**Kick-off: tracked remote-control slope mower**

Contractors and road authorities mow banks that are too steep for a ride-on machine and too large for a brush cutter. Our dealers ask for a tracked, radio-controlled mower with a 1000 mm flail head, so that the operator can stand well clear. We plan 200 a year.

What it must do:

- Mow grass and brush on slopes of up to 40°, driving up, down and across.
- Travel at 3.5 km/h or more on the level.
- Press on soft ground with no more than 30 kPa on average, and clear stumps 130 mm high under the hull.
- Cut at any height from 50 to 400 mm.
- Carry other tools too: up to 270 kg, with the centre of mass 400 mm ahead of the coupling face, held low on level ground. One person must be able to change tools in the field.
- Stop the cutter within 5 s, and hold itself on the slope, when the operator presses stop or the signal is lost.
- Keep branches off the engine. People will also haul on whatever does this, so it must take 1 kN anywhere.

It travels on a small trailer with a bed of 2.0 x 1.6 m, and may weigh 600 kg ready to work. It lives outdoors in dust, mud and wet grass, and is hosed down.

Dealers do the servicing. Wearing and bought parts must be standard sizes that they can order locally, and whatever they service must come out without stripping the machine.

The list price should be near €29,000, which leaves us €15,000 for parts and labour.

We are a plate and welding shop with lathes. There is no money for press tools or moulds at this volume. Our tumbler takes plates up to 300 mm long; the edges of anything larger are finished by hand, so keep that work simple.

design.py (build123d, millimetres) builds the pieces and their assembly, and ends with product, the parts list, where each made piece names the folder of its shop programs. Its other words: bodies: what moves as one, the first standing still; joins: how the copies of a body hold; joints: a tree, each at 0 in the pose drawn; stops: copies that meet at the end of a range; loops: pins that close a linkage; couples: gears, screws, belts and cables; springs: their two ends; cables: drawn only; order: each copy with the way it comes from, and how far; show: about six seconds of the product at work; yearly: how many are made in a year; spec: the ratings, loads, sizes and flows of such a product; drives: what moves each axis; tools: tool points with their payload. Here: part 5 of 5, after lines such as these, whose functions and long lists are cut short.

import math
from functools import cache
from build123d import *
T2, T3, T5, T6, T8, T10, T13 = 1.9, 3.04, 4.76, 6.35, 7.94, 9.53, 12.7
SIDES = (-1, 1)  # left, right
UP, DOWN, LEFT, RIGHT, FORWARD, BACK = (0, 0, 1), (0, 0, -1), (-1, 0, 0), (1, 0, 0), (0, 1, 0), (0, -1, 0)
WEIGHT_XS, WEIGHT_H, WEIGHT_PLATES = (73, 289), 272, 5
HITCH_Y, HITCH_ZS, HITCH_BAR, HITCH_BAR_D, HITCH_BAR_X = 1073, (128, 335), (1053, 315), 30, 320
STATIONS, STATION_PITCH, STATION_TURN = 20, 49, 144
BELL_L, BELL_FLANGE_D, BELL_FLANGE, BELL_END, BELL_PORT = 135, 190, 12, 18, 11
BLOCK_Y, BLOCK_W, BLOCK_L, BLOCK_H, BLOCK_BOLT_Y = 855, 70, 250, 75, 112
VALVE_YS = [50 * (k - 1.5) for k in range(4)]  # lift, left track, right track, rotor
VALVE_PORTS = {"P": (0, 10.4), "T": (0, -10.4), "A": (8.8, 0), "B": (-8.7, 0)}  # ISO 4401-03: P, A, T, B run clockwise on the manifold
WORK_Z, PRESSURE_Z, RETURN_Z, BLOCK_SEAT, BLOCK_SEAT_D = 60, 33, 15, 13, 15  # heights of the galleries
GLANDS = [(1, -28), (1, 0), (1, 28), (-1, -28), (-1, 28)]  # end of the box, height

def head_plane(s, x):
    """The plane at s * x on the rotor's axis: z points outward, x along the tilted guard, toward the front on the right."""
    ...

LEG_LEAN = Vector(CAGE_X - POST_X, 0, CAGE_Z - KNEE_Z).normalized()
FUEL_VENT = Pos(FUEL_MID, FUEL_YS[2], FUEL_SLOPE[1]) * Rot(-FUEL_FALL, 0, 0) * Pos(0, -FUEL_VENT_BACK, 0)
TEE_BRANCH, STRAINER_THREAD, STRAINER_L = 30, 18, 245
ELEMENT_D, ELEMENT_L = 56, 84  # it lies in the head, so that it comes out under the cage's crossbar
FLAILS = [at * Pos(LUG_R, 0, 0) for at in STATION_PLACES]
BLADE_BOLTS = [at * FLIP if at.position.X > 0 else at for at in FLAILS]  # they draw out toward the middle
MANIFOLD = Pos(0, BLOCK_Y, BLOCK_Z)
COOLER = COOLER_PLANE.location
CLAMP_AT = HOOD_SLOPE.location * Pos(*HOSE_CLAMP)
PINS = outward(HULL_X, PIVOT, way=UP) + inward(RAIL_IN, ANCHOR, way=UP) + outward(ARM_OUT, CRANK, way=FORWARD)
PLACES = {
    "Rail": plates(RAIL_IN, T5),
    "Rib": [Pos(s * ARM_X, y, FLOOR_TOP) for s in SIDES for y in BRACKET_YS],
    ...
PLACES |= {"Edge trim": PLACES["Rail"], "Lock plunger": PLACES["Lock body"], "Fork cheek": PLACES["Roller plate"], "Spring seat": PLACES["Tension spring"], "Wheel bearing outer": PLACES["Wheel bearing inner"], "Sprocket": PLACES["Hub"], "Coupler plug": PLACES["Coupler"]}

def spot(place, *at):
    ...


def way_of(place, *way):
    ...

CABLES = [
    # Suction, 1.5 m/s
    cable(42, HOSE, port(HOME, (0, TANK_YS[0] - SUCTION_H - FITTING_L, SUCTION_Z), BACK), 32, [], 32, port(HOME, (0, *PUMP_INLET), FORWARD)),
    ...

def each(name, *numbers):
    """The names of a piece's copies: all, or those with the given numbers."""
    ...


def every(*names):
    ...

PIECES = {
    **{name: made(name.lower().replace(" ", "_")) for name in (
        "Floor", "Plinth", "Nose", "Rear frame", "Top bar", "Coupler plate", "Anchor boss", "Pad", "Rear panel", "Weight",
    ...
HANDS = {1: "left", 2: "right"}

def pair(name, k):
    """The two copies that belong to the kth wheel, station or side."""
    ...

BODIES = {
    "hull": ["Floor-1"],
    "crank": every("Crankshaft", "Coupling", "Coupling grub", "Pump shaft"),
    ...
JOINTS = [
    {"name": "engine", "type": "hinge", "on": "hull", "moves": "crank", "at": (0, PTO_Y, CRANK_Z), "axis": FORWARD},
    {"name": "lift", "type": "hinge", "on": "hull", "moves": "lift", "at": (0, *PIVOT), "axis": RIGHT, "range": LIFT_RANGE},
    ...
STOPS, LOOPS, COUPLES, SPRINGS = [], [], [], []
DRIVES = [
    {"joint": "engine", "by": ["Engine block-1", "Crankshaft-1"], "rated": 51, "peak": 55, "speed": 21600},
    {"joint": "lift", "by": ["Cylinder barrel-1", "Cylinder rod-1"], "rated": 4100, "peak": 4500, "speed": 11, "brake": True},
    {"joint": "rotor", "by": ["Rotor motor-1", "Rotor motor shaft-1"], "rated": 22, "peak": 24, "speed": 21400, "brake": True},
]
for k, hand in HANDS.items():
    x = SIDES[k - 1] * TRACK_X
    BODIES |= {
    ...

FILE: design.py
def join(kind, these, those):
    """Shares the first copies out evenly among the second, in order."""
    these, those = (each(v) if isinstance(v, str) else v for v in (these, those))
    return [[copy, those[k * len(those) // len(these)], kind] for k, copy in enumerate(these)]


HULL_SIDES, CAGE_RAILS = every("Left side", "Right side"), every("Left cage rail", "Right cage rail")
FUEL_SIDES = every("Fuel tank inner side", "Fuel tank outer side")
# MIG fillet welds, stitched along the long seams of the hull; the weld nuts are tacked. Tabs, spigots and pegs place the plates, and
# fixtures hold hull, lift and rotor square; the rotor's fixture clocks its weights, and it is balanced with its blades on
WELDS = [
    ("Plinth", "Floor"), ("Rail", "Floor"), (HULL_SIDES, "Floor"), ("Rail", "Nose"), ("Nose", "Floor"), (HULL_SIDES, "Rear frame"), ("Top bar", "Rear frame"), (HULL_SIDES, "Top bar"),
    ("Rib", "Rail"), ("Rib", "Floor"), ("Rib", HULL_SIDES), ("Cross member", "Floor"), ("Rail", "Cross member"), ("Coupler plate", ["Rail-1"]), ("Tail rib", "Floor"), ("Tail rib", "Plinth"), ("Tail rib", HULL_SIDES),
    *[(each(seat, *numbers), walls) for seat in ("Anchor boss", "Pivot seat") for numbers, walls in (((1, 3), "Rail"), ((2, 4), HULL_SIDES))],
    *[([upper], [lower]) for k, (lower, upper) in enumerate(zip(each("Weight"), each("Weight")[1:]), 1) if k != WEIGHT_PLATES],  # each stack is one block, with no paint inside its joint
    ("Rail nut", "Rail"), (pair("Keeper nut", 1), HULL_SIDES), (pair("Keeper nut", 2), "Rail"), ("Weight nut", "Rear frame"), (each("Cage nut", 1, 2, 3, 4), HULL_SIDES), (pair("Cage nut", 3), "Nose"), ("Strap nut", "Floor"), ("Battery tray", "Floor"),
    ("Rear bracket", HULL_SIDES), ("Front bracket", HULL_SIDES), ("Guide tube", "Rear bracket"), ("Guide tube", "Front bracket"), ("Roller plate", "Rear bracket"), ("Roller plate", "Front bracket"),
    ("Tail bracket", HULL_SIDES), ("Roller plate", "Tail bracket"),
    ("Slider", "Fork back"), ("Slider cap", "Slider"), ("Fork cheek", "Fork back"), ("Fork rib", each("Fork cheek", 1, 4)), ("Sprocket", "Hub"),
    ("Hoop", "Cage rear bar"), (CAGE_RAILS, "Hoop"), (CAGE_RAILS, ["Crossbar-1"]), (CAGE_RAILS, ["Crossbar-2"]), (CAGE_RAILS, "Cage front bar"), ("Cage leg", CAGE_RAILS), ("Cage foot", "Cage leg"),
    ("Arm plate", "Pivot boss"), ("Arm plate", "Hitch bar"), ("Arm plate", "Hitch plate"), (pair("Keeper nut", 3), each("Arm plate", 1, 4)), ("Keeper", every("Pivot pin", "Anchor pin", "Rod pin")),
    ("End plate", "Hood"), ("Head beam", "Hood"), ("Head beam", ["End plate-1"]), ("Head beam", ["End plate-2"]), ("Hook", "Hood"), ("Clamp plate", "Hood"), ("Hook guide", "Hook"), ("Skid shim", "End plate"), ("Skid", "Skid leg"),
    (each("End plate nut", 1, 2, 3, 4), "End plate"), (each("End plate nut", 5, 6, 7, 8), "Slot cover"),
    (every("Drive stub", "End stub"), "Rotor tube"), ("Wrap disc", every("Drive stub", "End stub")), ("Lug", "Rotor tube"), ("Balance weight", "Rotor tube"),
    ("Tank end", "Tank shell"), ("Tank lid", "Tank shell"), ("Tank end", "Tank lid"), (["Suction boss-1", "Port boss-2", "Port boss-4"], "Tank shell"), (["Filler neck-1", *each("Port boss", 1, 5, 6), *pair("Pad", 1), "Hatch ring-1"], "Tank lid"), ("Baffle", "Tank shell"),
    (FUEL_SIDES, "Fuel tank top"), (FUEL_SIDES, "Fuel tank bottom"), ("Fuel tank top", "Fuel tank bottom"), (["Filler neck-2", "Port boss-7"], "Fuel tank top"), (["Port boss-3"], "Fuel tank inner side"), ("Fuel tank boss", "Fuel tank outer side"),
    ("Cooler cheek", "Cooler cover"), ("Cooler nut", "Cooler cover"), ("Aerial tab", ["Cooler cheek-1"]), ("Shield nut", "Heat shield"),
]
JOINS = [
    *[seam for these, those in WELDS for seam in join("weld", these, those)],
    *join("press", "Wheel bearing outer", every("Roller", "Idler")),
    *join("press", "Pivot bush", "Pivot boss"),
    *join("press", "Drive collar", "Drive stub"),  # shrunk in; the journal over it is then ground true to its spline
    *join("press", "Rotor bearing inner", "Drive stub"),
    *join("press", "Dust cap", ["Coupler plug-1"]),  # its rubber ring is stretched on
    *join("snap", "Coupler plug", "Coupler"),  # balls lock it under a sprung sleeve
    *join("glue", "Cushion", "Battery strap"),  # self-adhesive
    *join("clamp", "Battery fuse", "Battery"),
    *join("clamp", "Stud fuse", "Isolator"),
    *join("crimp", ["Pipe union-1", "Coupler-2"], "Pressure pipe"),  # their nuts swage a cutting ring onto it
    *join("rests", "Transmitter base", "Air cleaner"),
]


def put(way, travel, *copies):
    return {"put": list(copies), "from": way, "travel": travel}


def first(*copies):
    return {"put": list(copies)}


def along(copies, *path):
    return {"put": list(copies), "path": list(path)}


def group(name, *steps):
    return {"group": name, "steps": list(steps)}


def fit(name, travel, *numbers, axis=UP, mate=None):
    """Each copy comes in along its own z; those that come the same way share a step."""
    ways = {}
    for k in numbers or range(1, len(PLACES[name]) + 1):
        ways.setdefault(tuple(round(v, 6) for v in way_of(PLACES[name][k - 1], *axis)), []).extend(f"{piece}-{k}" for piece in (name, mate) if piece)
    return [put(way, travel, *copies) for way, copies in ways.items()]


def bearing(k):
    return fit("Wheel bearing inner", 32, k, mate="Wheel bearing outer")


def wheel(k, copy):
    return group(f"wheel {k}", first(copy), *bearing(2 * k - 1), put(RIGHT, 110, f"Axle-{k}"), *bearing(2 * k), *fit("Spacer", 16, 2 * k - 1, 2 * k))


def pinned(k, pin):
    return [group(f"pin {k}", first(pin), *fit("Keeper", 12, k)), put(way_of(PINS[k - 1], *UP), 110, f"@pin {k}"), *fit("Keeper bolt", 25, k)]


def flail(k):
    bent, out, head = pair("Bent blade", k), Vector(way_of(FLAILS[k - 1], *RIGHT)), Vector(way_of(BLADE_BOLTS[k - 1], *UP))
    return [group(f"flail {k}", first(f"Blade bush-{k}"), put(RIGHT, 15, f"Straight blade-{k}"), put(LEFT, 15, bent[0]), put(RIGHT, 15, bent[1])), put(tuple(out), 50, f"@flail {k}"),
            along([f"Blade bolt-{k}"], tuple(head * 52), tuple(out * 60)), along([f"Blade nut-{k}"], tuple(head * -22), tuple(out * 60))]


OUT = {1: LEFT, 2: RIGHT}
COOLER_UP, HOOD_UP, SLOT_WAY = way_of(COOLER, *UP), way_of(CLAMP_AT, *UP), way_of(head_plane(1, 0).location, *BACK)
ORDER = [
    # The hull and its track frames are welded first
    first("Floor-1"), put(UP, 40, "Plinth-1", "Battery tray-1"), *fit("Strap nut", 15), put(UP, 320, *each("Rail")), put(FORWARD, 60, "Nose-1"), *fit("Cage nut", 15, 5, 6),
    put(UP, 90, "Cross member-1"), put(UP, 30, *every("Rib", "Tail rib")), *fit("Rail nut", 15), *fit("Keeper nut", 15, 3, 4), *fit("Anchor boss", 20, 1, 3), *fit("Pivot seat", 20, 1, 3), put(LEFT, 20, "Coupler plate-1"),
    *[step for k, hand in HANDS.items() for step in (group(f"{hand} side", first(HULL_SIDES[k - 1]), *fit("Anchor boss", 20, 2 * k), *fit("Pivot seat", 20, 2 * k), *fit("Keeper nut", 15, k), *fit("Cage nut", 15, 2 * k - 1, 2 * k)), put(OUT[k], 100, f"@{hand} side"))],
    group("rear frame", first("Rear frame-1"), *fit("Weight nut", 15)), put(BACK, 30, "@rear frame"), put(UP, 30, "Top bar-1"),
    *[put(OUT[k], 30, f"Tail bracket-{k}", f"Rear bracket-{k}", f"Front bracket-{k}") for k in HANDS], *fit("Guide tube", 300), put(DOWN, 60, *each("Roller plate")),
    # Rollers, and the idlers in their sprung forks
    *[step for k in range(1, 9) for step in (wheel(k, f"Roller-{k}"), put(DOWN, 120, f"@wheel {k}"), *fit("Axle bolt", 30, 2 * k - 1, 2 * k))],
    *[step for k, hand in HANDS.items() for step in (
        group(f"{hand} fork", first(f"Fork back-{k}"), put(UP, 60, *pair("Fork cheek", k)), *fit("Slider", 20, k), *fit("Slider cap", 15, k), put(OUT[k], 15, *each("Fork rib", 3 * k - 2, 3 * k - 1, 3 * k)),
              put(BACK, 20, f"Tension spring-{k}"), put(BACK, 180, f"Spring seat-{k}"), *fit("Spring bolt", 150, k),  # a press holds the spring down for its bolt
              wheel(8 + k, f"Idler-{k}"), put(FORWARD, 130, f"@wheel {8 + k}"), *fit("Axle bolt", 30, 15 + 2 * k, 16 + 2 * k)),
        put(FORWARD, 300, f"@{hand} fork"),
        group(f"{hand} tension bolt", first(f"Tension bolt-{k}"), put(FORWARD, 60, f"Tension nut-{k}")), put(BACK, 50, f"@{hand} tension bolt"))],
    # Rear panel and weights; fuel tank and electrics along the side walls
    put(BACK, 10, "Rear panel-1"), *fit("Panel bolt", 15), {"put": each("Edge trim"), "in_place": "wound"},  # pushed on along the edge
    *[step for hand, stack in zip(HANDS.values(), (each("Weight")[:WEIGHT_PLATES], each("Weight")[WEIGHT_PLATES:])) for step in (
        group(f"{hand} weight", first(stack[0]), *[put(BACK, 15, plate) for plate in stack[1:]]), put(BACK, 30, f"@{hand} weight"))], *fit("Weight bolt", 95),
    group("fuel tank", first(FUEL_SIDES[1]), *fit("Fuel tank boss", 15), put(LEFT, 15, "Fuel tank bottom-1"), put(UP, 20, "Fuel tank top-1"), *fit("Filler neck", 15, 2), put(LEFT, 15, FUEL_SIDES[0]), *fit("Port boss", 15, 3, 7),
          put(way_of(FUEL_VENT, *UP), 15, "Fuel vent-1")),
    along(["@fuel tank"], (-70, 0, 0), (0, 0, 400)), *fit("Fuel tank washer", 10), *fit("Fuel tank bolt", 20), put(LEFT, 15, "Fuel tap-1"), put(UP, 20, "Fuel cap-1"),
    group("heat shield", first("Heat shield-1"), *fit("Shield nut", 12)), along(["@heat shield"], (-35, 0, 0), (0, 0, 150)), *fit("Shield bolt", 15),
    put(UP, 35, "Choke knob-1", "Start switch-1"), *fit("Panel nut", 25, 1, 2), *fit("Clip bolt", 20), *[along(each(name), (50, 0, 0), (0, 0, 100)) for name in ("Lead clip", "Clip nut")],
    put(LEFT, 70, "Isolator-1", "Isolator handle-1"), *fit("Isolator bolt", 25), along(each("Isolator nut"), (75, 0, 0)), put(RIGHT, 15, *each("Stud fuse")),
    group("control box", first("Control box-1"), *fit("Gland", 12),
          *[along([f"Gland nut-{k}"], (0, -8 * end, 0), (40, 0, 0)) for k, (end, y) in enumerate(GLANDS, 1)], put(RIGHT, 50, "Driver board-1"), *fit("Board screw", 50), put(RIGHT, 10, "Control box lid-1"), *fit("Lid screw", 20)),
    along(["@control box"], (50, 0, 0), (0, 0, 200)), *fit("Box bolt", 20), along(["Receiver-1"], (45, 0, 0), (0, 0, 120)), *fit("Receiver bolt", 20),
    # Travel motors and sprockets
    *[step for (k, hand), s in zip(HANDS.items(), SIDES) for step in (
        along([f"Travel motor-{k}", f"Travel shaft-{k}"], (-s * 150, 0, 0), (0, 0, 30), (-s * 80, 0, 0), (0, 0, 350)), *fit("Travel motor bolt", 25, *range(4 * k - 3, 4 * k + 1)),
        group(f"{hand} sprocket", first(f"Hub-{k}"), *fit("Sprocket", 40, k)), put(OUT[k], 60, f"@{hand} sprocket"))],
    *fit("Hub washer", 10), *fit("Hub bolt", 30),
    # Oil tank and valves
    group("oil tank", first("Tank shell-1"), put(BACK, 15, "Suction boss-1"), *fit("Port boss", 15, 2, 4), put(UP, 20, "Baffle-1"), put(UP, 15, "Tank lid-1"), *fit("Filler neck", 15, 1), *fit("Port boss", 15, 1, 5, 6), *fit("Pad", 15, 1, 2),
          put(UP, 15, "Hatch ring-1"), *[put(OUT[k], 15, f"Tank end-{k}") for k in HANDS], put(BACK, STRAINER_L + 5, "Strainer-1"), put(UP, 15, "Hatch gasket-1"), put(UP, 15, "Hatch cover-1"), *fit("Hatch bolt", 18)),
    along(["@oil tank"], (0, -9, 0), (0, 0, 25), (0, -42, 0), (0, 0, 400)), put(UP, 60, *each("Tank shim")), *fit("Tank bolt", 25), put(FORWARD, 20, "Sight glass-1", "Drain plug-1"), *fit("Fitting", 15, 10), *fit("Breather", 15),
    group("valves", first("Manifold-1"), *fit("Tee", 15), *fit("Fitting", 15, *range(1, 10)), put(LEFT, 15, "Pipe union-1"), put(BACK, 15, "Return fitting-1"), put(FORWARD, 15, "Gallery plug-1"),
          put(UP, 15, *every("Lift valve", "Valve", "Rotor valve")), *fit("Valve screw", 60), put(LEFT, 15, "Pressure pipe-1")),
    along(["@valves"], (0, -25, 0), (0, 0, 180)), *fit("Manifold screw", 75), *fit("Coupler", 50, 1, 3), *fit("Coupler nut", 40, 1, 3), put(UP, 50, "Coupler nut-2"), *fit("Coupler", 50, 2), put(UP, 160, "Return filter-1"),
    # Lift
    group("lift", first("Hitch bar-1"),
          *[step for k, hand in HANDS.items() for step in (group(f"{hand} arm", first(f"Pivot boss-{k}"), put(OUT[k], 40, f"Arm plate-{3 * k - 2}"), *fit("Keeper nut", 15, 4 + k), put(OUT[3 - k], 40, f"Arm plate-{k + 1}")), put(OUT[k], 70, f"@{hand} arm"))],
          put(FORWARD, 20, "Hitch plate-1"), *fit("Pivot bush", 25),
          *[step for k in HANDS for step in (put(BACK, 70, f"Cylinder barrel-{k}", f"Cylinder rod-{k}"), *pinned(4 + k, f"Rod pin-{k}"))]),
    put(FORWARD, 620, "@lift"),
    *[step for k in HANDS for step in (*pinned(k, f"Pivot pin-{k}"), *pinned(2 + k, f"Anchor pin-{k}"))], *fit("Grease nipple", 10),
    # Engine with pump, and the cooler's cover
    group("power pack", first(*every("Engine block", "Crankshaft", "Engine shroud", "Regulator", "Air cleaner", "Silencer", "Engine oil cap", "Dipstick")),
          put(FORWARD, 50, "Coupling-1"), *fit("Coupling grub", 20, 1), put(FORWARD, BELL_L, "Bell housing-1"), *fit("Bell housing screw", 35), put(FORWARD, 45, "Pump-1", "Pump shaft-1"), *fit("Pump screw", 35), *fit("Coupling grub", 65, 2)),
    along(["@power pack"], (0, 22, 0), (0, 0, 450)), *fit("Engine bolt", 60),
    group("cooler", first("Cooler cover-1"), *fit("Cooler nut", 12), *[put(OUT[k], 15, f"Cooler cheek-{k}") for k in HANDS], put(LEFT, 15, "Aerial tab-1"), put(UP, 20, "Aerial-1"), *fit("Panel nut", 20, 3)),
    put(UP, 150, "@cooler"), *[along([copy], (-at.position.X / 2, 0, 0), (0, COOLER.position.Y - at.position.Y, 0), (0, 0, 250)) for copy, at in zip(each("Cheek bolt"), PLACES["Cheek bolt"])],
    # Cage and tracks
    group("cage", first("Cage rear bar-1"), put(UP, 20, "Hoop-1"), put(FORWARD, 30, CAGE_RAILS[0]), put(RIGHT, 30, *each("Crossbar")), put((1, 1, -0.35), 30, CAGE_RAILS[1]), put(DOWN, 15, "Cage front bar-1"),
          *[put(way_of(PLACES["Cage leg"][k - 1], *-LEG_LEAN), 30, f"Cage leg-{k}") for k in HANDS], put(DOWN, 15, *each("Cage foot"))),
    along(["@cage"], (0, -16, 0), (0, 0, 250)), *fit("Cage bolt", 25), *fit("Cage front bolt", 35), *fit("Cage rear bolt", 30),
    *[{"put": [copy], "in_place": "wound"} for copy in each("Track")],  # endless; levered on with the tension bolt wound out, and then tensioned
    # What is serviced goes in with the cage on: the battery through the cooler's opening, the cooler between the rails, the filter's element from the side
    along(["Battery-1"], (0, 0, 235), (0, 18, 0), (0, 0, 400)), along(["Battery fuse-1"], (0, 0, 20), (0, 60, 0), (0, 0, 450)),
    group("strap", first("Battery strap-1"), put(DOWN, 20, "Cushion-1")), along(["@strap"], (0, 0, 10), (-20, 0, 0), (0, 0, 100), (20, 0, 0), (0, 0, 340)), *fit("Strap bolt", 450),
    put(COOLER_UP, 220, *every("Cooler", "Cooler fan")), *fit("Cooler bolt", 15),
    along(["Filter element-1"], (0, 0, ELEMENT_L + 4), (-110, 0, 0), (0, 0, 150)), along(["Filter lid-1"], (0, 0, 50), (30, 0, 0), (0, 60, 0), (0, 0, 120)),
    # The head is built apart, hooked on and locked
    group("head", first("Hood-1"), put(FORWARD, 20, *each("Head beam")), *[put(OUT[k], 15, f"End plate-{k}") for k in HANDS], *fit("End plate nut", 15, 1, 2, 3, 4), put(BACK, 15, *each("Hook")), put(BACK, 15, *each("Hook guide")),
          *[put(OUT[3 - k], 15, f"Skid shim-{k}") for k in HANDS], put(HOOD_UP, 15, "Clamp plate-1"),
          group("rotor", first("Rotor tube-1"), put(LEFT, 40, "Drive stub-1"), put(RIGHT, 40, "End stub-1"), *fit("Wrap disc", 75), *fit("Balance weight", 30, axis=RIGHT), *fit("Lug", 20, axis=RIGHT), put(LEFT, 35, "Drive collar-1"),
                *[step for k in range(1, STATIONS + 1) for step in flail(k)]),
          put(SLOT_WAY, 350, "@rotor"),
          *[step for k, hand in HANDS.items() for step in (group(f"{hand} cover", first(f"Slot cover-{k}"), *fit("End plate nut", 15, 3 + 2 * k, 4 + 2 * k)), put(SLOT_WAY, 180, f"@{hand} cover"))],
          put(LEFT, 35, "Bearing housing-1"), *fit("Housing screw", 45), put(LEFT, 30, "Rotor bearing inner-1", "Rotor bearing outer-1"),
          put(RIGHT, 50, "Flange unit-1", "Flange unit ring-1"), *fit("Flange unit bolt", 40), *fit("Flange unit grub", 60), put(LEFT, 45, "Rotor motor-1", "Rotor motor shaft-1"), *fit("Rotor motor screw", 150),
          put(LEFT, 170, "Motor guard-1"), put(RIGHT, 50, "Bearing guard-1"), *fit("Guard bolt", 15),
          *[step for k, hand in HANDS.items() for step in (group(f"{hand} skid", first(f"Skid leg-{k}"), put(DOWN, 15, f"Skid-{k}"), *fit("Pad", 12, 2 + k)), put(DOWN, 280, f"@{hand} skid"))], *fit("Skid bolt", 35)),
    along(["@head"], (0, 0, 22), (0, 90, 0)), *fit("Lock body", 30, mate="Lock plunger"),
    *fit("Coupler plug", 30), *[put(HOOD_UP, 20, copy) for copy in every("Hose clamp", "Clamp cover")], *fit("Clamp bolt", 45),
    {"put": ["Dust cap-1"], "in_place": "threaded"},  # its ring is stretched over the plug
    put(UP, 60, *every("Transmitter base", "Transmitter shell", "Transmitter panel", "Transmitter stop")),
]

FLOWS = [  # the manifold's galleries: from each pump line to its valve, and from the valves back to the tank
    *[{"of": "oil", "bar": 160, "in": spot(MANIFOLD, BLOCK_W / 2 + 5, y + VALVE_PORTS["P"][1], PRESSURE_Z), "out": spot(MANIFOLD, 0, y + VALVE_PORTS["P"][1], BLOCK_H - 3), "bore": 6} for y in VALVE_YS],
    {"of": "oil", "bar": 10, "in": spot(MANIFOLD, 0, VALVE_YS[-1] + VALVE_PORTS["T"][1], BLOCK_H - 3), "out": spot(MANIFOLD, 0, -BLOCK_L / 2 - 5, RETURN_Z), "bore": 6},
]

product = {
    "name": "Tracked radio-controlled hydraulic slope mower",
    "yearly": 200,
    "pieces": PIECES,
    "bodies": BODIES,
    "joins": JOINS,
    "joints": JOINTS,
    "stops": STOPS,
    "loops": LOOPS,
    "couples": COUPLES,
    "springs": SPRINGS,
    "drives": DRIVES,
    "tools": [{"on": "Hitch plate-1", "at": (0, HITCH_Y + T6 + 400, HITCH_BAR[1]), "payload_kg": 270}],
    "cables": CABLES,
    "order": ORDER,
    "show": [
        {"move": {"engine": 720, "lift": 36}, "seconds": 1.5},
        {"move": {"engine": 1440, "lift": -3, "rotor": 360}, "seconds": 1.5},
        {"move": {"engine": 2880, "rotor": 1440, "left track": 360, "right track": 360}, "seconds": 2, "steady": True},
        {"move": {"engine": 3600, "rotor": 2160, "left track": 540, "right track": 180, "lift": 8}, "seconds": 1.5, "steady": True},
    ],
    "spec": {"size": [1400, 1750, None], "grams": 470000, "volts": 12, "flows": FLOWS,
             "loads": [{"in": "Hatch cover-1", "bar": 0.1}]},  # the oil tank is vented
}
